**Kick-off: hovering autonomous underwater vehicle**

Our customer is a university robotics club that enters a yearly contest for autonomous submarines. It needs one vehicle, built once and worked on by students at the poolside.

**Use**
- Chlorinated pools and outdoor tanks, rated to 10 m, IP68. It must be leak-testable on dry land.
- 1.25 hours per charge at a mean draw of 400 W. Supply is 14.8 V nominal, to suit the club's chargers.
- Spent batteries are swapped at the poolside without opening the main electronics enclosure. The computer must be reachable without tools.
- Control of all six motions, also with one thruster dead; 0.7 m/s ahead.
- With propulsion cut, it rises by itself.
- A diver stops all propulsion with one pull of under 60 N, with no software in the path. The vehicle's own wash must not trip it.

**Handling**
- It travels standing in a case of 1,000 × 550 × 400 mm inside, tether unplugged.
- 50 kg at most. Any single hand-hold must carry the whole weight.
- It survives being set down flat from 50 mm.

**Equipment the club owns**
- Doppler velocity log, 230 × 100 × 70 mm, 2 kg, looking straight down and clear of the floor.
- Acoustic modem, 98 × 44 × 42 mm, on top.
- Stereo camera, 125 × 31 × 27 mm, looking ahead from a dry space.
- Computer, 105 × 105 × 65 mm.
- Tether, 6 mm.
- One golf ball, 42.7 mm, to be dropped on command.
- Two launcher tubes of 20 mm, clamped on for contests.

Layout, processes and suppliers are open.

**Design reasoning**

## What the pool and the poolside ask

- **Pressure:** 10 m of water is 0.098 MPa.
- **Drag:** taking the whole frontal envelope, 0.5 × 1000 × 1.2 × 0.50 × 0.33 × 0.7² = 49 N at 0.7 m/s.
- **Energy:** 400 W × 1.25 h = 500 Wh.
- **Lifting:** I allow 43.0 kg, so one handle may see 422 N.
- **Set-down:** with feet that give 6 mm, the peak is 2 × 422 × 56 / 6 = 7.9 kN, or 2 kN a foot.

## Layout: a dry spine with everything wet bolted to it

| Choice | Taken | Alternative | Why it loses |
|---|---|---|---|
| Hull | Flat-sided, milled in five sections | Round tube | To hold the 160 × 144 mm bore it needs 186 mm inside, and every bracket and battery socket needs a saddle |
| Sections | Bored 114 to 145 mm deep | One shell | 800 mm long, so bored 400 mm deep from each end |
| Thrusters | Eight: four vertical, four level at 45° | Six | One dead leaves five, which can't control six motions |
| Batteries | Two outside casings that plug in | Packs in the hull | Each swap opens the electronics seal |
| End closures | Windows on draw latches | Screwed covers | They need tools |

The centre section takes the connectors on top, a battery on each side and the log below. Mid sections carry the vertical thrusters and the legs, end sections the level thrusters. The camera and computer sit behind the bow window.

## Keeping water out

The joints of the hull and casings are face seals; the battery connectors seal on their barrels. Cord of 3.53 mm in a 2.7 mm groove is squeezed 24%; 2.62 mm cord in a 2.0 mm groove also 24%. No screw hole leads from the water into a dry space.

Thin spots set the stress. Where a deck recess passes over a window seat, 3.5 mm of hull is left: 0.5 × 0.098 × 104² / 3.5² = 43 MPa at most. The 5 mm side panel spans a seal 137 mm square: 0.31 × 0.098 × 137² / 5² = 23 MPa. The battery casing's 4 mm wall, 86.5 mm deep, sees 0.5 × 0.098 × 86.5² / 4² = 23 MPa. 6061-T6 yields near 276 MPa.

The window seal is a soft 50 Shore ring. I estimate 790 N to shut it and 310 N more from warm air inside, against four latches of 900 N each. Depth presses the window home. The hull and both casings have vacuum ports for the leak test.

## Thrust and control

All eight are one bought flooded brushless unit: 50 N ahead and about 40 N astern at 16 V, somewhat less at our 14.8 V, 0.4 N·m lasting torque, direct drive on water-wetted plastic bushes. There is no gearbox or shaft seal.

Ahead, the stern pair runs forward and the bow pair in reverse, and all four push the same way: 2 × 50 × 0.707 + 2 × 40 × 0.707 = 127 N. With one level thruster dead, a bow or stern pair remains, giving 57 N or more by the same ratings. Any three of each group of four still control that group's three motions.

A lift thruster pulls 84 mm from the hull's side. On a bracket 68 mm wide and 5 mm thick, less two 5.5 mm screw holes, that is 50 × 84 / (57 × 5² / 6) = 18 MPa.

The price of this layout is that part of each inboard jet from the level thrusters meets the hull. That takes some thrust from all three level motions, also from the stern pair when running ahead, and the thrust mixer must allow for it.

## Batteries that swap wet

Two packs of 14.8 V and 17 Ah hold 503 Wh. A casing slides on two 10 mm taper-nosed pins, which enter 17 mm before its keyed plug, so the plug never carries the casing. Two ring pins lock it. Full thrust draws 8 × 24 = 192 A, or 96 A from each pack before the electronics' share. The plug's contacts take 100 A, but the pack's own connector behind them takes 90 A, or 120 A for seconds, so full thrust is for short bursts. A 100 A fuse wouldn't end a burst at 96 A, and an overheated connector in a closed lithium casing can start a fire. So each pack has a 60 A fuse. It carries the four level thrusters at full thrust, 48 A a pack, but opens within half an hour at 81 A and within 15 s at 120 A. At 96 A the connector makes (96 / 90)² = 1.14 times the heat that it bears for good, and the fuse opens within minutes. Full thrust held too long thus ends the dive. That stays open: the control board must limit how long both packs together give more than 2 × 60 = 120 A.

A relief valve sits under each pack. A channel in the floor, roofed by a loose plate, keeps the gas path open if the pack swells.

## The diver's stop

A magnetic key sits over a reed switch inside the hull. The reed is in the coil circuit of the motor contactor, with no software between them, so lifting the key or breaking a wire drops out every thruster and the dropper. I estimate that the key holds 44 N straight up and 18 N sideways, against 11 N of wash and drag on its loose grip.

## Dropping the ball

The ball rests on a hinged flap, held by a solenoid's pin. In air the hook carries about 0.45 × 27 / 54 = 0.23 N and a little of the flap's weight, so pin friction is under 0.1 N, against 1.5 N from the solenoid.

## Pieces, materials and processes

For one vehicle I avoid moulds and dies.

| Pieces | Material | Process | What it asks of the shape |
|---|---|---|---|
| Hull sections, panels, casings, lids, frames, connector plate | 6061-T6 | Milled, anodised | Rounded pocket corners, short bores |
| Windows | Acrylic | Milled, polished | Room to swell |
| Brackets, wings, legs, log plate, lifting lugs, vent guards | 5052-H32 | Laser-cut, bent where needed, anodised | One sheet thickness each, 7 mm inside bends |
| Handle posts | 6061-T6 | Turned | Plain cylinder |
| Fairings, racks, deck fittings, dropper, launcher mount | PA12 | Printed in nylon powder | Ways out for the powder |
| Floats, side floats | Rigid foam | Milled | Simple blocks |
| Float plates | ABS | Laser-cut | Flat |
| Trim plates | Stainless 316 | Laser-cut | Flat, stackable |
| Circuit boards | FR4 | Etched, reflowed | Outline and screw holes |

Bought: thrusters, speed controllers, contactor, wet-mate connectors, latches, handles, seals, pins and screws. Stainless screws go into aluminium with insulating paste or thread lock.

## Leads, assembly and service

Thruster leads enter through M10 glands. Clips hold the log and dropper cables away from the ducts.

Each compartment is wired on the bench, where a straight driver reaches its lug screws through holes in the flange, then bolted to the centre. Thruster leads are plugged in while the ends, sides and top are open. End racks, windows, top plate and side panels follow, then the deck fittings and batteries.

For service, unlatch a window and draw the rack. It is out after 152 mm, and each lead has a loop of at least 172 mm.

## Check against the brief

| Target | Verdict |
|---|---|
| Case 1,000 × 550 × 400 mm | Met: 871 long, about 519 wide with the stop grip lying outboard (501 without), 326 high over the modem's strap |
| 50 kg | Met: 43.0 kg |
| One hand-hold carries all | To be tested. Pulled at 45°, each M5 screw sees about 0.9 kN, or 64 MPa; the bought handle is unproven at 422 N |
| 10 m, IP68 | To be tested; stresses are low |
| Chlorinated pools, outdoor tanks | Not shown: brass connectors and relief valves sit in anodised aluminium, which corrodes wherever the coating is broken. They must be insulated from it, or ordered in a metal that suits it |
| Dry leak test | Met: vacuum ports on the hull and casings |
| 1.25 h at 400 W, 14.8 V | Not met: 503 / 400 = 1.26 h to empty, with no reserve for losses, ageing or the packs' cut-off. In use it would fall short, so it needs larger packs and casings, or a lower mean draw, which the club would have to agree to |
| Battery swap, tool-free access | Met: ring pins and latches work by hand. A quick swap needs a spare pair of loaded casings, as changing a pack means unscrewing its lid |
| Six motions, one thruster dead | To be tested: three of each four suffice by their layout, but the hull takes some of the level thrust |
| 0.7 m/s | To be tested: at most 127 N against 49 N |
| Rises when cut | To be tested. With the battery floats flush with the fairings it would displace an estimated 42.3 litres and, at 42.9 kg, sink with 0.6 kg; removing all trim plates would give back only about 0.35 kg. So the floats stand out 24 mm further on both sides, amidships, where they keep it level: 2 × 24 × 88 × 236 mm = 1 litre, weighing 0.1 kg. That leaves 42.3 + 1 − 43.0 = 0.3 kg of lift at the weight I allow, and 1.3 kg if it comes out at the 42.0 kg I estimate. It must still be weighed, and given more foam if needed |
| Stop under 60 N, not tripped by wash | To be tested: 44 N and 18 N estimated |
| 50 mm set-down | To be tested: about 100 MPa estimated in the legs, which yield at 193 |
| Log clear of the floor | Met: 17 mm standing, 11 mm with the feet squeezed |
| Modem, camera, computer, tether | Met: each has its seat, with 0.3 mm round the modem, the camera 5 mm behind the window, 66 mm of height for the 65 mm computer and a 5.2 mm clamp bore for the 6 mm tether |
| Ball drop | To be tested; 1 mm of play round the ball |
| Launcher tubes | Met: two pairs of clamp rings bored 20.3 mm |

design.py (build123d, millimetres) builds the pieces and their assembly, and ends with product, the parts list, where each made piece names the folder of its shop programs. Its other words: bodies: what moves as one, the first standing still; joins: how the copies of a body hold; joints: a tree, each at 0 in the pose drawn; after: joints that move first; holds_by: the pair that keeps a setting, or hand, or load; flexible: thin and springy; stops: copies that meet at the end of a range; followers: pushed along until they touch; cables: drawn only; order: each copy with the way it comes from, and how far; show: about six seconds of the product at work; comes_out: pulls right out; slack: loose by nature, but captive; carries: the load of its use; yearly: how many are made in a year; spec: the ratings, loads, sizes and flows of such a product; drives: what moves each axis; balances: it walks, flies, swims or balances. Part 1 of 4:

FILE: design.py
"""SONIA a hovering submarine with a milled hull, eight thrusters and two plug-in batteries."""
import functools
import math

from build123d import *


BOTH = (1, -1)
QUARTERS = [(1, 1), (1, -1), (-1, 1), (-1, -1)]
LENGTH, WIDTH, HEIGHT = 871, 501, 319  # the width is taken over the battery floats, the height over the deck connectors
AXIS_Z = 188  # the hull's axis over the feet; other heights count from this axis, the bow is +x

# Threads
PITCH = {3: 0.5, 4: 0.7, 5: 0.8, 6: 1.0, 10: 1.5}
CLEAR = {3: 3.4, 4: 4.5, 5: 5.5, 6: 6.6}
SINK = {3: 6.9, 4: 9.2}  # ISO 10642
WALL_THREAD, DEEP_THREAD, PLATE_THREAD, LID_THREAD, RIM_THREAD = 8.5, 11.5, 14, 5.2, 6.5  # blind, so that no screw enters the dry room
TAPPING_PILOT, TAPPING_DEPTH, DRILL_POINT = 2.3, 9, 118

# Seals: cord, groove width, groove depth
BIG_SEAL, SMALL_SEAL = (3.53, 4.6, 2.7), (2.62, 3.5, 2.0)
PILOT, PILOT_PLAY, LEAD_IN = 3, 0.15, 0.5  # spigots that locate sections and covers

# Centre section; outlines are width, height and corner
CENTRE_L, CENTRE = 248, (206, 192, 10)
FLANGE, FLANGE_T = (216, 200, 16), 10
FLANGE_BOLTS = [(24, 90), (70, 91), (98, 74), (98, 22)]  # one quarter
CENTRE_BORE, CENTRE_SEAL = (170, 154, 24), 4.7
FLANGE_RING = 196.44  # bore of the AS568-265 ring, which is stretched on to its groove's inner wall
RIB, RIB_T = (128, 116, 20), 20  # ring frame amidships
RIB_BOLTS, RIB_WELL = [(a * 73, z) for a in BOTH for z in (-38, 0, 38)], (14, 4)  # they bolt the block down while it is bored, and later take cable ties
KEEL_RECESS, KEEL_RECESS_DEEP = (204, 144, 14), 10
PORT_D, PORT_SEAL_D = 124, 136
PLATE_D, PLATE_T, PLATE_PCD, LOBE_D, LOBE_BLEND, BOSS_BLEND = 160, 6, 176, 19, 8, 2
HATCH_X, HATCH, HATCH_SEAL = -30, (128, 128, 20), 4.5  # side opening
HATCH_DEEP = 21  # through the wall and its corner radii
PANEL, PANEL_T = (164, 172, 5), 5
PANEL_BOLTS = [(25, 78), (75, 78), (75, 26)]  # one quarter
SIDE_PORT_X, VENT_Z, SOCKET_Z = 83, 58, -10

# Mid and end sections
HULL, BORE = (184, 168, 26), (160, 144, 36)
MID_L, END_L = 131, 145
LUG_L, LUG_H, LUG_W = 10, 10, 27
DECK_LUGS, SIDE_LUGS = (-50, 0, 50), (-42, 0, 42)
SEAT, JOINT_SEAT_DEEP, MOUTH_SEAT_DEEP, HULL_SEAL = 1.5, 10, 24, 6.75
DRIVER_HOLE = 6.6  # in the flange, in line with each lug screw, for a long 1/4 inch bit
RECESS_DEEP = 7
MID_RECESS_X, MID_RECESS = 66, (94, 108, 9)
MID_SIDE_RECESS_Z, MID_SIDE_RECESS = -28, (94, 46, 9)
MID_KEEL_RECESS_Y, MID_KEEL_RECESS = 46, (94, 28, 9)
END_RECESS_X, END_RECESS = 77, (118, 104, 9)
END_SIDE_RECESS = (74, 108, 9)  # between the wing's screws
DECK_BOLTS_X, DECK_BOLT_Y = (50, 126), 59
WINDOW_T, WINDOW_BOSS, WINDOW_PLAY = 20, 2, 0.4  # room for the acrylic to swell
WINDOW_LIP, WINDOW_LIP_T = 20, 3.5  # so long that the unlatched window can't tip out of its seat
FRAME_T, FRAME_OPENING = 8, (156, 140, 34)
MID_X = CENTRE_L / 2
END_X = MID_X + MID_L
WINDOW_X = END_X + END_L

# Fittings on the hull's corners
HANDLE_X, HANDLE_SPAN, HANDLE_SEAT, FINGER_PITCH = 221.5, 123, 17, 18
POST_D, POST_H = 20, 16
LATCH_BOLTS_X, LATCH_FLOOR, KEEPER_H = (-68, -40), 2.5, 5
LIFT_T, LIFT_EYE, LIFT_EYE_D, LIFT_HOLE_D, LIFT_FOOT_D = 6, (82, 111), 27, 13, 15

# Thrusters: local z points to the nose, local y to the pad
THRUSTER_Z, LIFT_THRUSTER, CORNER_THRUSTER, CORNER_ANGLE = -56, (191, 176), (314, 173), 45
DUCT_D, DUCT_L, THROAT_D, PROPELLER_D, POD_D, SHAFT_D = 98, 44, 78, 76, 40, 4
PAD_Y, PAD_Z, PAD_PITCH, PAD_THREAD, PAD_CLEAR = 50, -5, 19, 6.5, 3.6  # T200 pad: four M3, 19 apart
NOSE_Z, NOSE_JOINT_Z, TAIL_Z, LEAD_Z = 68, 31, -45, 37
STATOR_D, STATOR_Z, AIR_GAP, BELL_D, TUBE_D = 29, (1, 15), 0.4, 36, 10
PENETRATOR_Z = 42

# Bent brackets
SHEET, BEND_R = 5, 7
BRACKET_W, BRACKET_BOLT_X, BRACKET_BOLTS_Z = 68, 24, (4, 20)
BRACKET_Z = (-80, -27.5, 29)  # lower end, middle of the step, upper end
WING_X, WING_TOP, WING_BOLTS_Z = (272, 393), 54, (26, 45)
WING_BOLTS_X = (282, WINDOW_X - MOUTH_SEAT_DEEP - 6)
WING_EDGE = [(393, 112), (393, 138), (374, 170), (332, 195), (298, 195), (272, 135), (272, 112)]
WING_Z = THRUSTER_Z + PAD_Y
LEG_X, LEG_BOLTS_X, LEG_BOLT_Y = (20, 80), (28, 54), 20  # each leg is an arch on two feet; its flange runs from the first x to the web at the second
LEG_ARCH, LEG_KNEE_Z, LEG_SHOULDER, LEG_TOE_W = (40, 56), 36, 14, 26
FOOT, FOOT_H, FOOT_Y, FOOT_BOLT_Z = (28, 17, 30), 14, 94, 22

# Fairings: rows of x, inner y, outer y, bottom, top; the section's points are shares of that width and height
FAIRING = [(210, 182, 221, 8, 38), (222, 164, 226, 4, 52), (240, 140, 226.5, 3, 66), (262, 116, 226.5, 3, 74), (290, 104, 226.5, 3, 76), (325, 103, 226.5, 3, 76),
           (360, 104, 217, 3, 74), (390, 104, 200, 3, 71), (411, 105, 183, 5, 68), (425, 109, 167, 11, 63), (432.5, 116, 152, 21, 55), (LENGTH / 2, 128, 138, 33, 43)]
FAIRING_SECTION = [(0, 0.5), (0.02, 0.84), (0.16, 1), (0.46, 0.96), (0.77, 0.79), (0.95, 0.55), (1, 0.32), (0.93, 0.1), (0.72, 0.01), (0.42, 0), (0.14, 0.02), (0.02, 0.18)]
FAIRING_WALL, FAIRING_BOSS_D, FAIRING_BOSS_H = 2, 13, 16
FAIRING_BOLTS, POUR_HOLES, POUR_D = [(327, 126), (382, 128), (366, 160)], [(270, 175), (350, 140)], 12

# Batteries: the casing's origin is the middle of its sealing face, +y faces the hull
CASING_Y, CASING_Z = 169, 43
POCKET, POCKET_DEEP, CASING_WALL, CASING_FLOOR = (208, 62, 11), 86.5, 4, 5.5
RIM, RIM_T, RIM_SEAL = (236, 90, 8), 12, 3.7
RIM_BOLTS = [(26, 40.5), (78, 40.5), (113.5, 20)]  # one quarter
RAIL_X, RAIL_W, RAIL_Z, LOCK_Y = 48, 16, (-41, 42), 117
GUIDE_Z, GUIDE_D, GUIDE_L, GUIDE_TAPER, GUIDE_STUD, GUIDE_PLAY, GUIDE_BOSS_D = -25, 10, 34, 8, 8, 0.2, 15  # two pins carry the casing, and are in before its plug
LOCK_D, LOCK_L, LOCK_BALL_Z, LOCK_HEAD, LOCK_CROSS_D, EAR_HOLE_D = 6, 26, -21, (10, 15), 5, 7  # a ring pin drops through each ear; its ball springs into a cross hole of the rail
RING_R, RING_WIRE, RING_AT = 10.2, 1.6, (-2.5, 22.5)
DOCK_FLANGE, DOCK_FLANGE_T, DOCK_BOLTS, DOCK_PLAY = (42, 58, 5), 6, [(s * x, y) for s in BOTH for x, y in ((15, 23), (12, -23))], 0.1  # the bolts fit one way only
SOCKET_BARREL, PLUG_BARREL, DOCK_NOSE, DOCK_BODY = (36, 48), (30, 24), (30, 18), (38, 10)  # diameter and length
PULL_RIB, PULL_RIB_Y = (6, 56, 12), -6  # under the floor, in line with the plug
PLUG_PAD_W, CASING_BLEND, CASING_CORNER, CASING_VENT, VENT_BOSS = 44, 11, 4, (-86, -14), (22, 7)
CHANNEL, CHANNEL_DEEP = (206, 22, 10.5), 2.5  # in the floor: it leads gas from both ends of the pack to the relief valve, whose stem ends flush with its bottom
GUARD_T, GUARD_PLAY, GUARD_NOTCH, GUARD_TONGUE = 1.5, 0.4, 7, (0, 18)  # a plate roofs the channel, so that a swollen pack can't shut it
LID_T, LID_LIP, LID_BOSS_D = 5, 2.5, 7
PACK, PACK_X, PACK_PAD = (158, 58, 77), -20, 2
PACK_END, PACK_Z = PACK_X + PACK[0] / 2, GUARD_T + PACK_PAD - POCKET_DEEP
PULL_TAPE, PULL_TAPE_X = (12, 0.5), 66  # one on each side of the pads; the pack is lifted out by their ends, with its guard
PACK_PLUG, PACK_PLUG_IN = (21, 10, 28), 8  # XT90
BATTERY_BOARD, BATTERY_BOARD_X, BATTERY_BOARD_BOLTS = (40, 56, 6), 82, [(0, 19), (0, -19)]
RAIL_H = CASING_Y - RIM[1] / 2 - CENTRE[0] / 2 - PANEL_T
FLOAT_Y, FLOAT_Z, FLOAT_PLAY, FLOAT_NOTCH = 125.5, (-27, 61), 0.3, (132, 22, 10)
EAR_L = RAIL_H - 1.5
FLANK_T = (CENTRE[0] - CENTRE_BORE[0]) / 2
FLOAT_PLATE_T, FLOAT_PLATE_BOLTS = 4, [(s * 32, -RIM_T / 2 - 1) for s in BOTH]

# Connector plate: place and heading of each elbow
ELBOWS = {"modem": (0, -45, 163), "log": (0, 40, 180), "dropper": (32, -32, -38), "arm": (45, 0, 180), "spare": (33, 31, 45)}
TETHER_AT, ELBOW_Z, ELBOW_NOSE, PLUG_L = (-46, 18), 15.5, 28, 38
STEM_D, STEM_PITCH, STEM_L, STEM_CLEAR, NUT_T = 11.11, 1.27, 18, 11.5, 6  # 7/16-20 UNF
DECK_CABLE_D, P_CLIP_BOLT, P_CLIP_REACH, P_CLIP_W, P_CLIP_T, P_CLIP_D = 8, (-98, -22), 17, 11, 1, 12  # clips keep two deck cables out of the ducts
PLATE_Z = FLANGE[1] / 2

# Deck fittings
DECK_Z = HULL[1] / 2
DECK_PLATE, DECK_PLATE_T, DECK_TAB_X = (100, 132, 6), 5, (40, 63)
MODEM, MODEM_X, MODEM_CAP, STRAP_X = (98, 44, 42), 339, (25, 20), 0
CRADLE_FLOOR, CRADLE_WALL, CRADLE_H, CRADLE_BOLT_X, STRAP = 6, 3, 14, 26, (4.8, 1.2)
SWITCH_X, SWITCH, SWITCH_H, SWITCH_BOLTS = 195, (30, 72, 6), 9, [(-8, -14), (8, -14)]
KEY_Y, KEY_D, KEY_H, KEY_FLOOR, KEY_THREAD = 8, 26, 18, 4.5, 6
MAGNET, STRIKE = (20, 8), (25, 3)  # N42: the key holds 44 N upward and tips out at 18 N on its cord; a lift thruster's jet puts 9 N on the grip
KEY_CUP_D, KEY_CUP_H, KEY_LAND, KEY_FLARE, GLUE_PLAY = 35, 11, 1.5, 30, 0.5
KEY_SOLE = 1  # under the magnet, so that the key always takes it along
REED_SHIFT = 10  # a reed right under the magnet would feel no field along it; here it gets 10 mT, closes at 4 and opens at 2.5, after 15 mm of lift
CLEAT_X, CLEAT, CLEAT_T, CLEAT_BOLTS, CLEAT_LOBES = 305, (34, 66, 8), 9, [(-10, -2), (10, -2)], (18, -20)
LOBE_W, LOBE_R, FAR_LOBE, CLAMP, CLAMP_SEAT, CLAMP_BORE = 32, 9, (24, 32), (20, 12), 6, 5.2  # the clamp squeezes the tether by 13%
TETHER_D, TETHER_BEND, TETHER_RUN_Z = 6, 24, 13
GRIP_L, GRIP_ENDS, GRIP_AT, GRIP_SLOPE, GRIP_SWING, CORD_D = 160, ((19, 15), (29, 24)), (302, -98, 101), 15, 4, 3.5

# Under the keel
LOG, LOG_HEAD_X, LOG_BODY_H = (230, 100, 70), 32, 42
LOG_BOLTS, LOG_PLATE_BOLTS = [(x, y) for x in (-80, 40) for y in (-32, 32)], [(x * 84, y * 82) for x, y in QUARTERS]
LOG_PLATE, LOG_PLATE_WINDOW, TONGUE = (190, 182, 10), (90, 44, 12), (44, 136)
DROPPER_AT, DROPPER_D, DROPPER_Z, DROPPER_BOLTS = (14, -171), 64, (-6, 45), [(s * 12, y) for s in BOTH for y in (41, 55)]
DROPPER_FOOT_Y, DROPPER_FOOT_T = (22, 61), 12
BALL_D, BALL_PLAY, PIN_D, PIN_Z, PIN_OUT, PIN_STROKE = 42.7, 1, 5, 3, 6.5, 8
SOLENOID_D, SOLENOID_L, SOLENOID_X = 16, 22, 32
FLAP_HINGE, FLAP_W, FLAP_T, FLAP_PLAY, FLAP_SWING, HINGE_PIN = (-27, -1.5), 12, 3.5, 0.5, 110, (3, 20)
FLAP_HOOK = [(29, 6.5), (22.4, 13), (21.8, 13), (21.8, 12.2), (25, 7.5)]  # its ramp pushes the pin back as the flap is shut
DOWN_CAMERA, DOWN_CAMERA_AT, DOWN_CAMERA_BOLTS = (36, 40), (14, 116), [(s * 11, 0) for s in BOTH]
LAUNCHER_T, LAUNCHER_TUBE_D, LAUNCHER_PLAY, LAUNCHER_Y = 4, 20, 0.3, 16
LAUNCHER_RING_X, LAUNCHER_RING_L, LAUNCHER_SLIT, LAUNCHER_SEAT = 32, 12, 1.5, 26
TRIM, TRIM_T, TRIM_STACK = (24, 132, 4), 2, 4  # two stacks under the stern level the vehicle; plates are added or moved in the pool
SIDE_FLOAT_T, SIDE_FLOAT_PLAY = 6.5, 0.5

# Racks and what they carry; x counts from the centre section's end face, but on the tray from its middle
RACK_Z, RACK_T, RACK_W, RACK_PLAY, RACK_KEEL = -44, 3, 140, 0.3, (45, 19)
POWER_RACK_L, POWER_RACK_EARS, END_RACK_X = 121, [(s * 73.5, -65.5) for s in BOTH], 124
HOOP_X, HOOP_T, HOOP_LEAD_IN, HOOP_LIMIT, HOOP_OPENING, SPINE_W = 146, 10, 2, (144, 132), (132, 120, 30), 10
SPINE_T = (HOOP_LIMIT[1] - HOOP_OPENING[1]) / 2
CLIP_Y, CLIP_W, CLIP_T, CLIP_L, BARB, BARB_ANGLE = 14, 16, 4, 36, 0.8, 60
BOSS_D, BOSS_H, BOARD_T = 7, 7, 1.6
POWER_BOARD, POWER_BOARD_Y, POWER_BOARD_BOLTS = (104, 64, 3), 35, [(x * 47, y * 27) for x, y in QUARTERS]
POWER_PLUGS = {"feed": (0, -22), "out 1": (-24, 23), "out 2": (24, 23), "throttle 1": (-44, 17), "throttle 2": (44, 17), "signal": (-29, -25)}
CONTROL_BOARD, CONTROL_BOARD_AT, CONTROL_BOARD_BOLTS = (90, 64, 3), (-63, -27), [(x * 40.5, y * 27.5) for x, y in QUARTERS]
CONTROL_PLUGS = {"power 1": (-24, 26.5), "power 2": (-8, 26.5), "power 3": (8, 26.5), "power 4": (24, 26.5), "feed": (-39, 10), "coil": (39, 14),
                 "stop": (39, 3), "dropper": (38, -11), "host": (-30, -26.5), "lights": (-18.5, -26.5), "pack 1": (-6.5, -26.5), "pack 2": (5.5, -26.5),
                 "senses": (21, -26.5)}
BATTERY_PLUGS = {"cells": (15.5, 0), "bus": (-15.5, -4), "sense": (-15.5, 8)}
LIGHT_BOARD, LIGHT_BOARD_Z, LIGHT_BOARD_BOLTS, LIGHT_POST_H = (128, 30, 3), -16, [(-42, -8), (42, -8)], 18
LIGHT_PLUG = (58, -4)
WEB_X, WEB_W, WEB_RIB, CAMERA, CAMERA_Z, CAMERA_BOLTS = 241, 100, 14, (125, 31, 27), 22, [(s * 30, -9) for s in BOTH]
FAN, FAN_AT, FAN_BOLT = (40, 10), (42, 32), 16
BLOWER, BLOWER_X, BLOWER_BOLT, ROOF_Z, COLLAR_H, EXHAUST = (60, 15), 187, 25, 22, 8, (16, 88, 3)  # it blows down through a roof into the computer's fins
LOOP_R, LOOP_Z, LOOP_DROP, LOOP_PITCH = 32, 50, 20, 4.6
ESC, ESC_Z = (32, 17, 5), 4
TRAY, TRAY_NECK, TRAY_T, TRAY_BOLT_Y = (220, 122, 10), 84, 4, 32
# Bought units: length, width, height, place on the rack, half the distance between their two screws
BOW_UNITS = {"Computer": ((105, 105, 65), (178, 0), 42), "USB hub": ((70, 15, 28), (193, -62), 25)}
STERN_UNITS = {"Converter": ((70, 58, 26), (165, -32), 26), "Ethernet switch": ((90, 56, 22), (174, 32), 35),
               "Serial converter": ((50, 42, 18), (229, -32), 17), "Desiccant box": ((32, 50, 14), (237, 32), 10)}
SPINE_UNITS = {"Inertial unit": ((36, 33, 9), (230, 0), 14)}  # it hangs under the stern rack's spine, far from the motor current
CENTRE_UNITS = {"Combiner": ((76, 48, 24), (-66, 34), 30), "Contactor": ((56, 40, 48), (42, -26), 22), "Bus bar": ((90, 52, 28), (62, 32), 28)}
UNITS = BOW_UNITS | STERN_UNITS | SPINE_UNITS | CENTRE_UNITS


# ---------------------------------------------------------------- places: local z is the way out of the face

def facing(at, normal, along=None):
    return Plane(at, x_dir=along, z_dir=normal).location


def mirrored(quarter):
    return [(a * x, b * y) for a, b in QUARTERS for x, y in quarter]


def on(place, points, z=0.0):
    return [place * Pos(x, y, z) for x, y in points]


def under(place, points, z=0.0):
    return [place * Pos(x, y, z) * Rot(180, 0, 0) for x, y in points]


def each(frames, places, z=0.0):
    return [frame * place * Pos(0, 0, z) for frame in frames for place in places]


def grown(outline, by):
    return outline[0] + 2 * by, outline[1] + 2 * by, outline[2] + by


def end_face(x, way=1):
    return facing((x, 0, 0), (way, 0, 0), (0, way, 0))


def corners(x, which=QUARTERS):
    """The middles of the hull's four slanted faces."""
    return [facing((x, a * (HULL[0] - HULL[2]) / 2, b * (HULL[1] - HULL[2]) / 2), (0, a, b), (1, 0, 0)) for a, b in which]


HERE = Location()
UPPER = [(1, 1), (-1, 1)]
DECK, KEEL = Pos(0, 0, DECK_Z), facing((0, 0, -DECK_Z), (0, 0, -1), (1, 0, 0))
SIDES = [facing((0, s * HULL[0] / 2, 0), (0, s, 0), (1, 0, 0)) for s in BOTH]
FLANKS = [facing((0, -s * CENTRE[0] / 2, 0), (0, -s, 0), (s, 0, 0)) for s in BOTH]  # near, far
HATCHES = [flank * Pos(HATCH_X, 0) for flank in FLANKS]
CENTRE_ENDS = [end_face(s * MID_X, s) for s in BOTH]
CENTRE_KEEL = facing((0, 0, -CENTRE[1] / 2), (0, 0, -1), (1, 0, 0))
LOBE_ANGLES = [22.5 + 45 * k for k in range(8)]
PLATE_BOLTS = [(PLATE_PCD / 2 * math.cos(math.radians(a)), PLATE_PCD / 2 * math.sin(math.radians(a))) for a in LOBE_ANGLES]
LUG_BOLTS = [(y, s * (HULL[1] + LUG_H) / 2) for s in BOTH for y in DECK_LUGS] + [(s * (HULL[0] + LUG_H) / 2, z) for s in BOTH for z in SIDE_LUGS]
LIFT_BOLTS = [(s * y, z) for s in BOTH for y, z in FLANGE_BOLTS[1:3]]
LIFT_X = LIFT_THRUSTER[0] - MID_X


def side_holes(xs, zs):
    return [facing((x, s * HULL[0] / 2, z), (0, s, 0)) for s in BOTH for x in xs for z in zs]


FLANGE_HOLES = [p for face in CENTRE_ENDS for p in on(face, mirrored(FLANGE_BOLTS))]
PANEL_HOLES = [p for hatch in HATCHES for p in on(hatch, mirrored(PANEL_BOLTS))]
PLATE_HOLES = on(HERE, PLATE_BOLTS, PLATE_Z)
LOG_PLATE_HOLES = on(CENTRE_KEEL, LOG_PLATE_BOLTS)
TRAY_HOLES = on(HERE, [(0, s * TRAY_BOLT_Y) for s in BOTH], -RIB[1] / 2)
VENT_HOLES = [flank * Pos(SIDE_PORT_X, VENT_Z) for flank in FLANKS]
LOW_PORT_HOLES = [flank * Pos(SIDE_PORT_X, -VENT_Z) for flank in FLANKS]
SOCKET_HOLES = [flank * Pos(SIDE_PORT_X, SOCKET_Z) for flank in FLANKS]
SOCKET_BOLT_HOLES = each(SOCKET_HOLES, on(HERE, DOCK_BOLTS))
RIB_HOLES = [p for s in BOTH for p in on(end_face(s * RIB_T / 2, s), RIB_BOLTS)]
POWER_RACK_HOLES = on(end_face(-PILOT, -1), POWER_RACK_EARS)
BRACKET_XS = (LIFT_X - BRACKET_BOLT_X, LIFT_X + BRACKET_BOLT_X)
BRACKET_HOLES = side_holes(BRACKET_XS, BRACKET_BOLTS_Z)
PENETRATOR_HOLES = side_holes(BRACKET_XS, [PENETRATOR_Z])
LEG_HOLES = on(KEEL, [(x, s * LEG_BOLT_Y) for s in BOTH for x in LEG_BOLTS_X])
MID_HANDLE_HOLES = corners(HANDLE_X - HANDLE_SPAN / 2 - MID_X, UPPER)
SWITCH_ISLAND = DECK * Pos(SWITCH_X - MID_X, 0)
SWITCH_HOLES = on(SWITCH_ISLAND, SWITCH_BOLTS)
MID_RECESSES = [(DECK * Pos(MID_RECESS_X, 0), MID_RECESS),
                *[(p, MID_SIDE_RECESS) for p in (side * Pos(MID_RECESS_X, -s * MID_SIDE_RECESS_Z) for s, side in zip(BOTH, SIDES))],
                *[(KEEL * Pos(MID_RECESS_X, s * MID_KEEL_RECESS_Y), MID_KEEL_RECESS) for s in BOTH]]
WING_HOLES = side_holes([x - END_X for x in WING_BOLTS_X], WING_BOLTS_Z)
END_HANDLE_HOLES = corners(HANDLE_X + HANDLE_SPAN / 2 - END_X, UPPER)
LATCH_HOLES = [p for corner in corners(END_L) for p in on(corner, [(x, 0) for x in LATCH_BOLTS_X])]
DECK_BOLTS = [(x, s * DECK_BOLT_Y) for x in DECK_BOLTS_X for s in BOTH]
CLEAT_ISLAND = DECK * Pos(CLEAT_X - END_X, 0)
CLEAT_HOLES, KEEL_HOLES, DECK_PLATE_HOLES = on(CLEAT_ISLAND, CLEAT_BOLTS), on(KEEL, DECK_BOLTS), on(DECK, DECK_BOLTS)
DECK_TAB_HOLES = corners(sum(DECK_TAB_X) / 2, UPPER)
END_SIDES = [side * Pos(sum(WING_BOLTS_X) / 2 - END_X, 0) for side in SIDES]
END_RECESSES = [*[(face * Pos(END_RECESS_X, 0), END_RECESS) for face in (DECK, KEEL)], *[(side, END_SIDE_RECESS) for side in END_SIDES]]
KEEPER_HOLES = corners(FRAME_T / 2)
RAIL_HOLES = [facing((s * RAIL_X, RAIL_Z[1], LOCK_Y - CENTRE[0] / 2), (0, 1, 0)) for s in BOTH]
LOCK_CROSS_HOLES = [facing((s * (RAIL_X + RAIL_W / 2), CASING_Z + LID_T + LOCK_BALL_Z - 1, LOCK_Y - CENTRE[0] / 2), (s, 0, 0)) for s in BOTH]
GUIDE_HOLES = on(HERE, [(s * RAIL_X, GUIDE_Z) for s in BOTH], PANEL_T + RAIL_H)
RAILS_X = [HATCH_X + s * RAIL_X for s in BOTH]
EAR_HOLES = on(HERE, [(x, CASING_Y - LOCK_Y) for x in RAILS_X], LID_T)
GUIDE_PIN_HOLES = [facing((x, RIM[1] / 2, GUIDE_Z - CASING_Z), (0, 1, 0)) for x in RAILS_X]
PLUG_HOLE = facing((SIDE_PORT_X, RIM[1] / 2, SOCKET_Z - CASING_Z), (0, 1, 0), (-1, 0, 0))
PLUG_BOLT_HOLES = on(PLUG_HOLE, DOCK_BOLTS)
PULL_RIB_SEAT = facing((SIDE_PORT_X, PULL_RIB_Y, -POCKET_DEEP - CASING_FLOOR), (0, 0, -1), (1, 0, 0))
CASING_VENT_HOLE = facing((*CASING_VENT, -POCKET_DEEP - CASING_FLOOR - VENT_BOSS[1]), (0, 0, -1))
CHANNEL_SEAT = Pos(0, CASING_VENT[1], -POCKET_DEEP)
PACK_PLUG_SEAT = facing((0, 0, PACK_PLUG_IN - PLUG_BARREL[1]), (0, 0, -1), (1, 0, 0))
FLOAT_PLATE_SEAT = end_face(-RIM[0] / 2)
FLOAT_PLATE_HOLES = under(FLOAT_PLATE_SEAT, FLOAT_PLATE_BOLTS)
BATTERY_BOARD_SEAT = facing((BATTERY_BOARD_X, 0, -PILOT), (0, 0, -1), (1, 0, 0))
STEMS = [*((x, y) for x, y, _ in ELBOWS.values()), TETHER_AT]
PAD_HOLES = [facing((a * PAD_PITCH / 2, PAD_Y, PAD_Z + b * PAD_PITCH / 2), (0, 1, 0)) for a, b in QUARTERS]
POWER_BOARD_SEATS = [Pos(LIFT_X, s * POWER_BOARD_Y, RACK_Z + BOSS_H) * Rot(0, 0, 90 - 90 * s) for s in BOTH]
CONTROL_BOARD_SEAT = Pos(*CONTROL_BOARD_AT, TRAY_T + BOSS_H)
LIGHT_BOARD_SEAT = end_face(WEB_X + RACK_T + LIGHT_POST_H) * Pos(0, LIGHT_BOARD_Z)
CAMERA_SEAT = end_face(WEB_X + RACK_T) * Pos(0, CAMERA_Z)
FAN_SEAT = end_face(HOOP_X, -1) * Pos(-FAN_AT[0], FAN_AT[1])
FAN_BOLTS = [(s * FAN_BOLT, s * FAN_BOLT) for s in BOTH]
BLOWER_SEAT, BLOWER_BOLTS = Pos(BLOWER_X, 0, ROOF_Z + RACK_T + COLLAR_H), [(s * BLOWER_BOLT, s * BLOWER_BOLT) for s in BOTH]
SOLENOID_SEAT = facing((SOLENOID_X, 0, PIN_Z), (1, 0, 0))
HINGE_END = facing((FLAP_HINGE[0], HINGE_PIN[1] / 2, FLAP_HINGE[1]), (0, 1, 0))
LAUNCHER_CLAMPS = [(s * LAUNCHER_RING_X, 0) for s in BOTH]


def lift_thruster(a, b):
    return facing((a * LIFT_THRUSTER[0], b * LIFT_THRUSTER[1], THRUSTER_Z), (0, 0, 1), (-b, 0, 0))


def corner_thruster(a, b):
    nose = Vector(-a * math.cos(math.radians(CORNER_ANGLE)), b * math.sin(math.radians(CORNER_ANGLE)), 0)
    return facing((a * CORNER_THRUSTER[0], b * CORNER_THRUSTER[1], THRUSTER_Z), nose, Vector(0, 0, 1).cross(nose))


def unit_bolts(name):
    _, (x, y), half = UNITS[name]
    return [(x - half, y), (x + half, y)]


WING_PAD_BOLTS = [(p.position.X, p.position.Y) for p in each([corner_thruster(1, 1)], PAD_HOLES)]


# ---------------------------------------------------------------- features that many pieces share

BASE, HANGING = (Align.CENTER, Align.CENTER, Align.MIN), (Align.CENTER, Align.CENTER, Align.MAX)


def octagon(width, height, corner):
    w, h = width / 2, height / 2
    Polygon((w, corner - h), (w, h - corner), (w - corner, h), (corner - w, h), (-w, h - corner), (-w, corner - h), (corner - w, -h), (w - corner, -h), align=None)


def rounded_face(outline):
    with BuildSketch() as face:
        RectangleRounded(*outline)
    return face.sketch


def drilled(places, d, depth):
    with Locations(*places):
        Cylinder(d / 2, depth, align=HANGING, mode=Mode.SUBTRACT)


def tap_drill(size, depth):
    """Diameter and depth of the hole for a blind thread."""
    return size - PITCH[size], depth + 1.5 * PITCH[size]


def tapped(places, size, depth):
    drilled(places, size, depth)
    drilled(places, *tap_drill(size, depth))


def countersunk(places, size, depth):
    drilled(places, CLEAR[size], depth)
    with Locations(*places):
        Cone(CLEAR[size] / 2, SINK[size] / 2, (SINK[size] - CLEAR[size]) / 2, align=HANGING, mode=Mode.SUBTRACT)


def bored(places, d, depth):
    """A seat with a lead-in."""
    drilled(places, d, depth)
    with Locations(*places):
        Cone(d / 2, d / 2 + LEAD_IN, LEAD_IN, align=HANGING, mode=Mode.SUBTRACT)


def recess(place, outline, depth):
    extrude(place * rounded_face(outline), -depth, mode=Mode.SUBTRACT)


def seal_groove(place, path, seal):
    with BuildSketch() as groove:
        RectangleRounded(*grown(path, seal[1] / 2))
        RectangleRounded(*grown(path, -seal[1] / 2), mode=Mode.SUBTRACT)
    extrude(place * groove.sketch, -seal[2], mode=Mode.SUBTRACT)


def spigot(place, outline, height=PILOT):
    with BuildPart() as pilot:
        extrude(rounded_face(outline), height)
        chamfer(pilot.faces().sort_by(Axis.Z)[-1].edges(), LEAD_IN)
    add(place * pilot.part)


def bosses(places, height, d=BOSS_D):
    """Posts that end at the given places, with pilot holes for tapping screws."""
    with Locations(*places):
        Cylinder(d / 2, height, align=HANGING)
    drilled(places, TAPPING_PILOT, TAPPING_DEPTH)


def lobed_face():
    with BuildSketch() as face:
        Circle(PLATE_D / 2)
        with PolarLocations(PLATE_PCD / 2 - LOBE_D / 2, 8, LOBE_ANGLES[0]):
            SlotCenterToCenter(LOBE_D, LOBE_D)
        fillet([v for v in face.vertices() if abs(math.hypot(v.X, v.Y) - PLATE_D / 2) < 0.01 and abs(v.Y) > 0.01], LOBE_BLEND)
    return face.sketch


def bent_strip(*points):
    """The side view, across X, of a bent sheet whose middle runs through the points."""
    with BuildSketch() as side:
        with BuildLine():
            FilletPolyline(*points, radius=BEND_R + SHEET / 2)
        trace(line_width=SHEET)
    return Plane.YZ * side.sketch.clean()


def turned(*points):
    with BuildSketch(Plane.XZ) as half:
        Polygon(*points, align=None)
    revolve(half.sketch, Axis.Z)


def hexagon(across, z0, z1):
    with BuildSketch(Plane.XY.offset(z0)) as face:
        RegularPolygon(across / 2, 6, major_radius=False)
    extrude(face.sketch, z1 - z0)


# ---------------------------------------------------------------- the hull

def make_centre_section():
    with BuildPart() as hull:
        with BuildSketch(Plane.YZ):
            octagon(*CENTRE)
        extrude(amount=MID_X, both=True)
        extrude(Pos(0, 0, PLATE_Z) * lobed_face(), CENTRE[1] / 2 - PLATE_Z)
        fillet([e for e in hull.edges(Select.LAST) if abs(e.center().Z - CENTRE[1] / 2) < 0.01], BOSS_BLEND)
        with BuildSketch(Plane.YZ):  # the slanted faces run on through the boss
            octagon(CENTRE[0], CENTRE[1] + 20, CENTRE[2] + 10)
        extrude(amount=MID_X, both=True, mode=Mode.INTERSECT)
        with BuildSketch(*(Plane(face) for face in CENTRE_ENDS)):
            octagon(*FLANGE)
        extrude(amount=-FLANGE_T)
        for face in CENTRE_ENDS:
            recess(face, CENTRE_BORE, MID_X - RIB_T / 2)
            seal_groove(face, grown(CENTRE_BORE, CENTRE_SEAL), BIG_SEAL)
        recess(end_face(RIB_T / 2), RIB, RIB_T)
        for hatch in HATCHES:
            recess(hatch, HATCH, HATCH_DEEP)
            seal_groove(hatch, grown(HATCH, HATCH_SEAL), SMALL_SEAL)
        recess(CENTRE_KEEL, KEEL_RECESS, KEEL_RECESS_DEEP)
        drilled([Pos(0, 0, PLATE_Z)], PORT_D, PLATE_Z - RIB[1] / 2 + RIB[2])
        with BuildSketch(Plane.XY.offset(PLATE_Z)):
            Circle((PORT_SEAL_D + SMALL_SEAL[1]) / 2)
            Circle((PORT_SEAL_D - SMALL_SEAL[1]) / 2, mode=Mode.SUBTRACT)
        extrude(amount=-SMALL_SEAL[2], mode=Mode.SUBTRACT)
        tapped(FLANGE_HOLES, 5, DEEP_THREAD)
        tapped(PANEL_HOLES + TRAY_HOLES, 4, WALL_THREAD)
        tapped(PLATE_HOLES, 6, PLATE_THREAD)
        tapped(LOG_PLATE_HOLES, 5, WALL_THREAD)
        drilled(RIB_HOLES, *RIB_WELL)
        with Locations(*each(RIB_HOLES, [HERE], -RIB_WELL[1])):
            Cone(0, RIB_WELL[0] / 2, RIB_WELL[0] / 2 / math.tan(math.radians(DRILL_POINT / 2)), align=HANGING, mode=Mode.SUBTRACT)
        drilled(RIB_HOLES, CLEAR[6], RIB_T / 2)
        drilled(VENT_HOLES + LOW_PORT_HOLES, 10, 26)  # M10 x 1.5 ports
        bored(SOCKET_HOLES, SOCKET_BARREL[0] + DOCK_PLAY, FLANK_T)
        tapped(SOCKET_BOLT_HOLES, 4, WALL_THREAD)
    return hull.part


def lugs(x):
    with BuildSketch(Plane.YZ.offset(x)) as ring:
        with Locations(*((y, 0) for y in DECK_LUGS)):
            Rectangle(LUG_W, HULL[1] + 2 * LUG_H)
        with Locations(*((0, z) for z in SIDE_LUGS)):
            Rectangle(HULL[0] + 2 * LUG_H, LUG_W)
    extrude(ring.sketch, LUG_L)


def mid_section(bow):
    with BuildPart() as hull:
        with BuildSketch(Plane.YZ):
            octagon(*HULL)
        extrude(amount=MID_L)
        with BuildSketch(Plane.YZ):
            octagon(*FLANGE)
        extrude(amount=FLANGE_T)
        lugs(MID_L - LUG_L)
        spigot(end_face(0, -1), grown(CENTRE_BORE, -PILOT_PLAY))
        spigot(end_face(MID_L), grown(BORE, SEAT - PILOT_PLAY))
        recess(end_face(MID_L + PILOT), BORE, MID_L + 2 * PILOT)
        for place, outline in MID_RECESSES:
            recess(place, outline, RECESS_DEEP)
        if bow:  # an island carries the stop switch
            extrude(SWITCH_ISLAND * rounded_face(SWITCH), -RECESS_DEEP)
            tapped(SWITCH_HOLES, 4, WALL_THREAD)
        drilled(on(end_face(0, -1), mirrored(FLANGE_BOLTS)), CLEAR[5], FLANGE_T)
        drilled(on(end_face(MID_L), LUG_BOLTS), CLEAR[4], LUG_L)
        drilled(on(end_face(0, -1), LUG_BOLTS), DRIVER_HOLE, FLANGE_T)
        tapped(POWER_RACK_HOLES, 4, WALL_THREAD)
        tapped(BRACKET_HOLES + LEG_HOLES + MID_HANDLE_HOLES, 5, WALL_THREAD)
        drilled(PENETRATOR_HOLES, 10, 18)  # M10 x 1.5 penetrators
    return hull.part


def make_bow_mid_section():
    return mid_section(bow=True)


def make_stern_mid_section():
    return mid_section(bow=False)


def end_section(bow):
    with BuildPart() as hull:
        with BuildSketch(Plane.YZ):
            octagon(*HULL)
        extrude(amount=END_L)
        lugs(0)
        recess(end_face(END_L), BORE, END_L)
        for face, depth in ((end_face(0, -1), JOINT_SEAT_DEEP), (end_face(END_L), MOUTH_SEAT_DEEP)):
            recess(face, grown(BORE, SEAT), depth)
            seal_groove(face, grown(BORE, HULL_SEAL), BIG_SEAL)
        for place, outline in END_RECESSES:
            recess(place, outline, RECESS_DEEP)
        if bow:  # an island carries the tether cleat
            extrude(CLEAT_ISLAND * rounded_face(CLEAT), -RECESS_DEEP)
        tapped(KEEL_HOLES + (CLEAT_HOLES if bow else DECK_PLATE_HOLES + DECK_TAB_HOLES), 4, WALL_THREAD)
        drilled(on(end_face(0, -1), LUG_BOLTS), 4, LUG_L)  # M4
        tapped(WING_HOLES + END_HANDLE_HOLES, 5, WALL_THREAD)
        tapped(LATCH_HOLES, 4, WALL_THREAD)
    return hull.part


def make_bow_end_section():
    return end_section(bow=True)


def make_stern_end_section():
    return end_section(bow=False)


def make_window():
    with BuildPart() as window:
        with BuildSketch(Plane.YZ):
            octagon(*HULL)
        extrude(amount=WINDOW_T)
        spigot(end_face(0, -1), grown(BORE, SEAT - WINDOW_PLAY), WINDOW_LIP)
        recess(end_face(-WINDOW_LIP, -1), grown(BORE, SEAT - WINDOW_PLAY - WINDOW_LIP_T), WINDOW_LIP)
        spigot(end_face(WINDOW_T), grown(FRAME_OPENING, -WINDOW_PLAY), WINDOW_BOSS)
    return window.part


def make_window_frame():
    with BuildPart() as frame:
        with BuildSketch(Plane.YZ):
            octagon(*HULL)
            RectangleRounded(*FRAME_OPENING, mode=Mode.SUBTRACT)
        extrude(amount=FRAME_T)
        tapped(KEEPER_HOLES, 4, WALL_THREAD)
    return frame.part


def make_connector_plate():
    with BuildPart() as plate:
        Cylinder(PORT_D / 2 - PILOT_PLAY, PILOT, align=HANGING)
        chamfer(plate.faces().sort_by(Axis.Z)[0].edges(), LEAD_IN)
        extrude(lobed_face(), PLATE_T)
        drilled(on(HERE, PLATE_BOLTS, PLATE_T), CLEAR[6], PLATE_T)
        drilled(on(HERE, STEMS, PLATE_T), STEM_CLEAR, PLATE_T + PILOT)
    return plate.part


def make_side_panel():
    with BuildPart() as panel:
        extrude(rounded_face(PANEL), PANEL_T)
        spigot(Rot(180, 0, 0), grown(HATCH, -PILOT_PLAY), PILOT - 1)
        recess(Pos(0, 0, 1 - PILOT) * Rot(180, 0, 0), grown(HATCH, -LID_LIP), PILOT - 1)
        with BuildSketch(Plane.XY.offset(PANEL_T)):  # two rails carry the battery casing
            with Locations(*((s * RAIL_X, sum(RAIL_Z) / 2) for s in BOTH)):
                RectangleRounded(RAIL_W, RAIL_Z[1] - RAIL_Z[0], 2)
        extrude(amount=RAIL_H)
        with Locations(*((s * RAIL_X, GUIDE_Z) for s in BOTH)):  # bosses keep the guide holes blind
            Cylinder(GUIDE_BOSS_D / 2, FLANK_T, align=HANGING)
        countersunk(on(HERE, mirrored(PANEL_BOLTS), PANEL_T), 4, PANEL_T)
        bored(GUIDE_HOLES, GUIDE_D + GUIDE_PLAY, GUIDE_L + 1)
        drilled(RAIL_HOLES, LOCK_D + GUIDE_PLAY, LOCK_L - 4)
        drilled(LOCK_CROSS_HOLES, LOCK_CROSS_D, RAIL_W)
    return panel.part


def make_lifting_lug():
    with BuildPart() as lug:
        with BuildSketch():
            with Locations(*FLANGE_BOLTS[1:3]):
                Circle(LIFT_FOOT_D / 2)
            with Locations(LIFT_EYE):
                Circle(LIFT_EYE_D / 2)
            make_hull()
            with Locations(LIFT_EYE):
                Circle(LIFT_HOLE_D / 2, mode=Mode.SUBTRACT)
            with Locations(*FLANGE_BOLTS[1:3]):
                Circle(CLEAR[5] / 2, mode=Mode.SUBTRACT)
        extrude(amount=LIFT_T)
    return lug.part


def make_handle_post():
    with BuildPart() as post:
        Cylinder(POST_D / 2, POST_H, align=BASE)
        chamfer(post.edges().filter_by(GeomType.CIRCLE), LEAD_IN)
        Hole(CLEAR[5] / 2)
    return post.part


# ---------------------------------------------------------------- batteries and floats

def make_battery_casing():
    with BuildPart() as casing:
        extrude(rounded_face(RIM), -RIM_T)
        tub = grown(POCKET, CASING_WALL)
        pads = [-RIM[0], *(x + s * RAIL_W / 2 for x in sorted(RAILS_X) for s in (-1, 1)), SIDE_PORT_X - PLUG_PAD_W / 2]
        with BuildSketch() as walls:
            with Locations((0, (RIM[1] - tub[1]) / 4)):
                Rectangle(tub[0], (RIM[1] + tub[1]) / 2)
            fillet(walls.vertices().group_by(Axis.Y)[0], tub[2] - 5)
            fillet(walls.vertices().group_by(Axis.Y)[-1], CASING_CORNER)
            for x0, x1 in zip(pads[::2], pads[1::2]):  # scoops leave pads for the rails and the plug
                with Locations(((x0 + x1) / 2, tub[1] / 2 + 2 * CASING_BLEND)):
                    RectangleRounded(x1 - x0, 4 * CASING_BLEND, CASING_BLEND, mode=Mode.SUBTRACT)
        extrude(amount=-POCKET_DEEP - CASING_FLOOR)
        extrude(PULL_RIB_SEAT * rounded_face((*PULL_RIB[:2], 2.5)), PULL_RIB[2])
        with Locations(CASING_VENT_HOLE):
            Cylinder(VENT_BOSS[0] / 2, VENT_BOSS[1], align=HANGING)
        recess(HERE, POCKET, POCKET_DEEP)
        recess(CHANNEL_SEAT, CHANNEL, CHANNEL_DEEP)
        seal_groove(HERE, grown(POCKET, RIM_SEAL), SMALL_SEAL)
        tapped(on(HERE, mirrored(RIM_BOLTS)), 3, RIM_THREAD)
        tapped(FLOAT_PLATE_HOLES, 4, WALL_THREAD)
        tapped(GUIDE_PIN_HOLES, 6, WALL_THREAD)
        bored([PLUG_HOLE], PLUG_BARREL[0] + DOCK_PLAY, FLANK_T)
        tapped(PLUG_BOLT_HOLES, 4, WALL_THREAD)
        drilled([CASING_VENT_HOLE], 10, CASING_FLOOR + VENT_BOSS[1])  # M10 x 1.5
    return casing.part


def make_battery_lid():
    with BuildPart() as lid:
        with BuildSketch() as top:
            RectangleRounded(*RIM)
            with Locations(*((x, RIM[1] / 2) for x in RAILS_X)):  # ears that reach over the rails
                RectangleRounded(RAIL_W, 2 * EAR_L, 4)
            fillet([v for v in top.vertices() if abs(v.Y - RIM[1] / 2) < 0.01 and abs(v.X) < RIM[0] / 2 - RIM[2] - 1], 5.5)
        extrude(amount=LID_T)
        spigot(Rot(180, 0, 0), grown(POCKET, -PILOT_PLAY))
        recess(Pos(0, 0, -PILOT) * Rot(180, 0, 0), grown(POCKET, -LID_LIP), PILOT)
        with BuildSketch(Plane(BATTERY_BOARD_SEAT)):  # two bosses carry the battery board
            with Locations(*BATTERY_BOARD_BOLTS):
                Circle(LID_BOSS_D / 2)
        extrude(amount=-PILOT)
        tapped(on(BATTERY_BOARD_SEAT, BATTERY_BOARD_BOLTS), 3, LID_THREAD)
        countersunk(on(HERE, mirrored(RIM_BOLTS), LID_T), 3, LID_T)
        drilled(EAR_HOLES, EAR_HOLE_D, LID_T)
    return lid.part


def make_vent_guard():  # the pack is taped to it
    """It lies on the pocket's floor and leaves the channel open at both ends. Its tongue reaches the far wall, past the plug, and keeps the pack from sliding."""
    with BuildPart() as guard:
        with BuildSketch() as plate:
            RectangleRounded(*grown(POCKET, -GUARD_PLAY))
            for y, side in zip(GUARD_TONGUE, (Align.MAX, Align.MIN)):
                with Locations((PACK_END + 3, y)):
                    Rectangle(*POCKET[:2], align=(Align.MIN, side), mode=Mode.SUBTRACT)
            fillet(plate.vertices().filter_by_position(Axis.X, PACK_END, POCKET[0]), 3)
            with Locations((-POCKET[0] / 2, CASING_VENT[1])):
                RectangleRounded(2 * GUARD_NOTCH, CHANNEL[1] - 4, 3, mode=Mode.SUBTRACT)
        extrude(amount=GUARD_T)
    return guard.part


def float_outline():
    """The float's end view, in the casing's coordinates: outer y, inner y, bottom, top."""
    return CASING_Y - WIDTH / 2, CASING_Y - FLOAT_Y, FLOAT_Z[0] - CASING_Z, FLOAT_Z[1] - CASING_Z


def make_float():
    outer, inner, bottom, top = float_outline()
    wall, rim, rim_under = -POCKET[1] / 2 - CASING_WALL - FLOAT_PLAY, -RIM[1] / 2 - FLOAT_PLAY, -RIM_T - FLOAT_PLAY
    with BuildPart() as foam:
        with BuildSketch(Plane.YZ):  # it hooks under the casing's rim
            Polygon((outer, bottom), (wall, bottom), (wall, rim_under), (rim, rim_under), (rim, LID_T), (inner, LID_T), (inner, top), (outer, top), align=None)
        extrude(amount=RIM[0] / 2, both=True)
        with BuildSketch(Plane.XY.offset(top)):  # room for a hand at the vacuum port
            with Locations((RIM[0] / 2, inner)):
                RectangleRounded(*FLOAT_NOTCH)
        extrude(amount=LID_T - top, mode=Mode.SUBTRACT)
    return foam.part

def make_side_float():
    with BuildPart() as foam:
        extrude(rounded_face(grown(END_SIDE_RECESS, -SIDE_FLOAT_PLAY)), SIDE_FLOAT_T)
    return foam.part


def make_float_plate():
    outer, inner, bottom, top = float_outline()
    with BuildPart() as plate:
        with BuildSketch():
            with Locations(((outer + inner) / 2, (bottom + top) / 2)):
                RectangleRounded(inner - outer, top - bottom, 2)
            with Locations(*FLOAT_PLATE_BOLTS):
                Circle(CLEAR[4] / 2, mode=Mode.SUBTRACT)
        extrude(amount=FLOAT_PLATE_T)
    return plate.part


# ---------------------------------------------------------------- brackets, legs and fairings

BRACKET_STEP = LIFT_THRUSTER[1] - PAD_Y - HULL[0] / 2
BRACKET_BOLTS = [(s * BRACKET_BOLT_X, z) for s in BOTH for z in BRACKET_BOLTS_Z]
BRACKET_PAD_BOLTS = [(a * PAD_PITCH / 2, THRUSTER_Z + PAD_Z + b * PAD_PITCH / 2) for a, b in QUARTERS]


def make_thruster_bracket():
    low, step, high = BRACKET_Z
    with BuildPart() as bracket:
        extrude(bent_strip((SHEET / 2, high), (SHEET / 2, step), (BRACKET_STEP - SHEET / 2, step), (BRACKET_STEP - SHEET / 2, low)), BRACKET_W / 2, both=True)
        fillet([e for e in bracket.edges().filter_by(Axis.Y) if abs(e.center().Z - low) < 0.01 or abs(e.center().Z - high) < 0.01], SHEET)
        drilled([facing((x, SHEET, z), (0, 1, 0)) for x, z in BRACKET_BOLTS], CLEAR[5], SHEET)
        drilled([facing((x, BRACKET_STEP, z), (0, 1, 0)) for x, z in BRACKET_PAD_BOLTS], PAD_CLEAR, SHEET)
    return bracket.part


def make_port_wing():
    y, z = (HULL[0] + SHEET) / 2, WING_Z + SHEET / 2
    with BuildPart() as wing:
        extrude(Pos(WING_X[0], 0, 0) * bent_strip((y, WING_TOP), (y, z), (WING_EDGE[0][1], z)), WING_X[1] - WING_X[0], dir=(1, 0, 0))
        with BuildSketch(Plane.XY.offset(WING_Z)) as blade:
            Polygon(*WING_EDGE, align=None)
            fillet([v for v in blade.vertices() if v.Y > WING_EDGE[0][1] + 1], 8)
        extrude(amount=SHEET)
        drilled([facing((x, HULL[0] / 2 + SHEET, z), (0, 1, 0)) for x in WING_BOLTS_X for z in WING_BOLTS_Z], CLEAR[5], SHEET)
        drilled(on(HERE, WING_PAD_BOLTS, WING_Z + SHEET), PAD_CLEAR, SHEET)
        drilled(on(HERE, FAIRING_BOLTS, WING_Z + SHEET), CLEAR[4], SHEET)
    return wing.part


def make_starboard_wing():
    with BuildPart() as wing:
        add(mirror(make_port_wing(), Plane.XZ, mode=Mode.PRIVATE))
    return wing.part


LEG_TOP = AXIS_Z - DECK_Z


def leg_outline():
    """Half of the arch, from its crown over one foot to the shoulder."""
    inner, outer = FOOT_Y - LEG_TOE_W / 2, FOOT_Y + LEG_TOE_W / 2
    return [LEG_ARCH, (inner, LEG_KNEE_Z), (inner, FOOT_H), (outer, FOOT_H), (outer, LEG_KNEE_Z), (HULL[0] / 2 - HULL[2], LEG_TOP - LEG_SHOULDER)]


LEG_BOLTS = [(s * LEG_BOLT_Y, x) for s in BOTH for x in LEG_BOLTS_X]
FOOT_SEATS = [Pos(s * FOOT_Y, LEG_X[1], 0) for s in BOTH]


def make_leg():
    top, half = LEG_TOP - SHEET / 2, leg_outline()
    half.append((half[-1][0], LEG_TOP + 1))
    with BuildPart() as leg:
        extrude(bent_strip((LEG_X[0], top), (LEG_X[1], top), (LEG_X[1], 0)), FOOT_Y + LEG_TOE_W, both=True)
        with BuildSketch(Plane.XZ):
            Polygon(*half, *((-x, z) for x, z in half[::-1]), align=None)
        extrude(amount=-LEG_X[1] - SHEET, mode=Mode.INTERSECT)
        drilled(on(HERE, LEG_BOLTS, LEG_TOP), CLEAR[5], SHEET)
        drilled(each(FOOT_SEATS, [facing((0, SHEET / 2, FOOT_BOLT_Z), (0, 1, 0))]), CLEAR[4], SHEET)
    return leg.part


@functools.cache
def fairing_body(wall=0):
    """The outer body, or the room inside a wall."""
    rows = FAIRING[:-1] if wall else FAIRING
    with BuildPart() as body:
        for k, (x, y0, y1, z0, z1) in enumerate(rows):
            before, after = FAIRING[max(k - 1, 0)], FAIRING[min(k + 1, len(FAIRING) - 1)]
            inset = [wall * min(math.hypot(1, (after[i] - before[i]) / (after[0] - before[0])), 3) for i in range(1, 5)]
            y0, y1, z0, z1 = y0 + inset[0], y1 - inset[1], z0 + inset[2], z1 - inset[3]
            with BuildSketch(Plane.YZ.offset(x + 2 * wall * (k == 0))):
                with BuildLine():
                    Spline(*((y0 + u * (y1 - y0), z0 + v * (z1 - z0)) for u, v in FAIRING_SECTION), periodic=True)
                make_face()
        loft()
    return body.part


def fairing_bosses(mode):
    with Locations(*on(HERE, FAIRING_BOLTS, WING_Z + SHEET)):
        Cylinder(FAIRING_BOSS_D / 2, FAIRING_BOSS_H, align=BASE, mode=mode)


@functools.cache
def make_port_fairing():
    with BuildPart() as skin:
        add(fairing_body())
        add(fairing_body(FAIRING_WALL), mode=Mode.SUBTRACT)
        fairing_bosses(Mode.ADD)
        drilled(under(HERE, FAIRING_BOLTS, WING_Z + SHEET), 5, 9)  # M4 inserts
        drilled(under(HERE, POUR_HOLES, WING_Z + SHEET), POUR_D, FAIRING_BOSS_H)
    return skin.part


def make_starboard_fairing():
    with BuildPart() as skin:
        add(mirror(make_port_fairing(), Plane.XZ, mode=Mode.PRIVATE))
    return skin.part


@functools.cache
def make_port_fairing_core():
    with BuildPart() as core:
        add(fairing_body(FAIRING_WALL))
        fairing_bosses(Mode.SUBTRACT)
    return core.part


def make_starboard_fairing_core():
    with BuildPart() as core:
        add(mirror(make_port_fairing_core(), Plane.XZ, mode=Mode.PRIVATE))
    return core.part


# ---------------------------------------------------------------- deck fittings

DECK_PLATE_X = sum(DECK_BOLTS_X) / 2
CRADLE_X = MODEM_X - END_X - DECK_PLATE_X
CRADLE_BOLTS = [(s * CRADLE_BOLT_X, 0) for s in BOTH]


def make_deck_plate():
    with BuildPart() as plate:
        extrude(rounded_face(DECK_PLATE), DECK_PLATE_T)
        edge, drop, slant = DECK_PLATE[1] / 2, HULL[2], DECK_PLATE_T / math.sqrt(2)
        half = [(edge, 0), (edge + drop, -drop), (edge + drop + slant, slant - drop), (edge + 2 * slant - DECK_PLATE_T, DECK_PLATE_T)]
        with BuildSketch(Plane.YZ.offset(DECK_TAB_X[0] - DECK_PLATE_X)):  # two tabs reach down the slanted faces, between handle and latch
            Polygon(*half, *((-y, z) for y, z in half[::-1]), align=None)
        extrude(amount=DECK_TAB_X[1] - DECK_TAB_X[0])
        drilled(each([Pos(-DECK_PLATE_X, 0, -DECK_Z)], DECK_TAB_HOLES, DECK_PLATE_T), CLEAR[4], DECK_PLATE_T)
        drilled(on(Pos(-DECK_PLATE_X, 0, DECK_PLATE_T), DECK_BOLTS), CLEAR[4], DECK_PLATE_T)
        drilled(on(Pos(CRADLE_X, 0, DECK_PLATE_T), CRADLE_BOLTS), CLEAR[4], DECK_PLATE_T)
    return plate.part


def modem_face(by=0.0):
    with BuildSketch() as face:
        Rectangle(MODEM[0] + 2 * by, MODEM[1] + 2 * by)
        fillet(face.vertices().group_by(Axis.X)[-1], MODEM[1] / 2 + by - 2)
    return face.sketch


def make_modem_cradle():
    with BuildPart() as cradle:
        extrude(modem_face(CRADLE_WALL), CRADLE_H)
        extrude(Pos(0, 0, CRADLE_FLOOR) * modem_face(0.3), CRADLE_H, mode=Mode.SUBTRACT)
        with Locations((STRAP_X, 0, 0)):  # the strap passes under the floor and up through the walls
            Box(STRAP[0] + 1, 2 * MODEM[1], STRAP[1] + 0.5, align=BASE, mode=Mode.SUBTRACT)
            with GridLocations(0, MODEM[1] + 2 * CRADLE_WALL, 1, 2):
                Box(STRAP[0] + 1, 2 * CRADLE_WALL, CRADLE_H, align=BASE, mode=Mode.SUBTRACT)
        drilled(on(HERE, CRADLE_BOLTS, CRADLE_FLOOR), 5, CRADLE_FLOOR)  # M4 inserts
    return cradle.part


def make_stop_switch_base():
    cup, flare = KEY_D / 2 + 0.3, KEY_CUP_H - KEY_FLOOR - KEY_LAND
    with BuildPart() as base:
        extrude(rounded_face(SWITCH), SWITCH_H)
        with Locations((0, KEY_Y)):
            Cylinder(KEY_CUP_D / 2, KEY_CUP_H, align=BASE)
        drilled([Pos(0, KEY_Y, KEY_CUP_H)], 2 * cup, KEY_CUP_H - KEY_FLOOR)
        with Locations((0, KEY_Y, KEY_CUP_H)):  # the cup flares, so that a pull from any side tips the key out
            Cone(cup, cup + flare * math.tan(math.radians(KEY_FLARE)), flare, align=HANGING, mode=Mode.SUBTRACT)
        drilled([Pos(0, KEY_Y, KEY_FLOOR)], STRIKE[0] + GLUE_PLAY, STRIKE[1])
        drilled(on(HERE, SWITCH_BOLTS, SWITCH_H), CLEAR[4], SWITCH_H)
    return base.part


def make_stop_key():
    with BuildPart() as key:
        Cylinder(KEY_D / 2, KEY_H, align=BASE)
        chamfer(key.edges().filter_by(GeomType.CIRCLE), LEAD_IN)
        with BuildSketch(Plane.XY.offset(KEY_SOLE)):  # the magnet slides in from the side and is potted in epoxy
            SlotCenterPoint((KEY_D / 2, 0), (0, 0), MAGNET[0] + GLUE_PLAY)
        extrude(amount=MAGNET[1] + GLUE_PLAY / 2, mode=Mode.SUBTRACT)
        drilled([Pos(0, 0, KEY_H)], 6, KEY_THREAD + 1)  # M5 insert
    return key.part


def make_stop_grip():
    (w0, h0), (w1, h1) = GRIP_ENDS
    with BuildPart() as grip:
        for z, w, h in ((0, w0, h0), (0.85 * GRIP_L, w1, h1), (GRIP_L, w1 - 3, h1 - 3)):
            with BuildSketch(Plane.XY.offset(z)):
                RectangleRounded(w, h, 0.35 * h)
        loft(ruled=True)
        fillet(grip.faces().sort_by(Axis.Z)[-1].edges(), 3)
        drilled([Pos(0, 0, GRIP_L)], CORD_D + 1.5, GRIP_L)  # the cord runs through
    return grip.part


CLAMP_SEAT_AT, CLAMP_BOLTS = Pos(0, CLEAT_LOBES[1], TETHER_RUN_Z), [(s * 10, 0) for s in BOTH]


def lobe(depth, height):
    with BuildPart() as knob:
        Box(LOBE_W, depth, height, align=BASE)
        fillet(knob.edges().filter_by(Axis.Z) + knob.faces().sort_by(Axis.Z)[-1].edges(), LOBE_R)
    return knob.part


def clamp_groove(place):
    with Locations(place):
        Cylinder(CLAMP_BORE / 2, CLAMP[0], rotation=(90, 0, 0), mode=Mode.SUBTRACT)
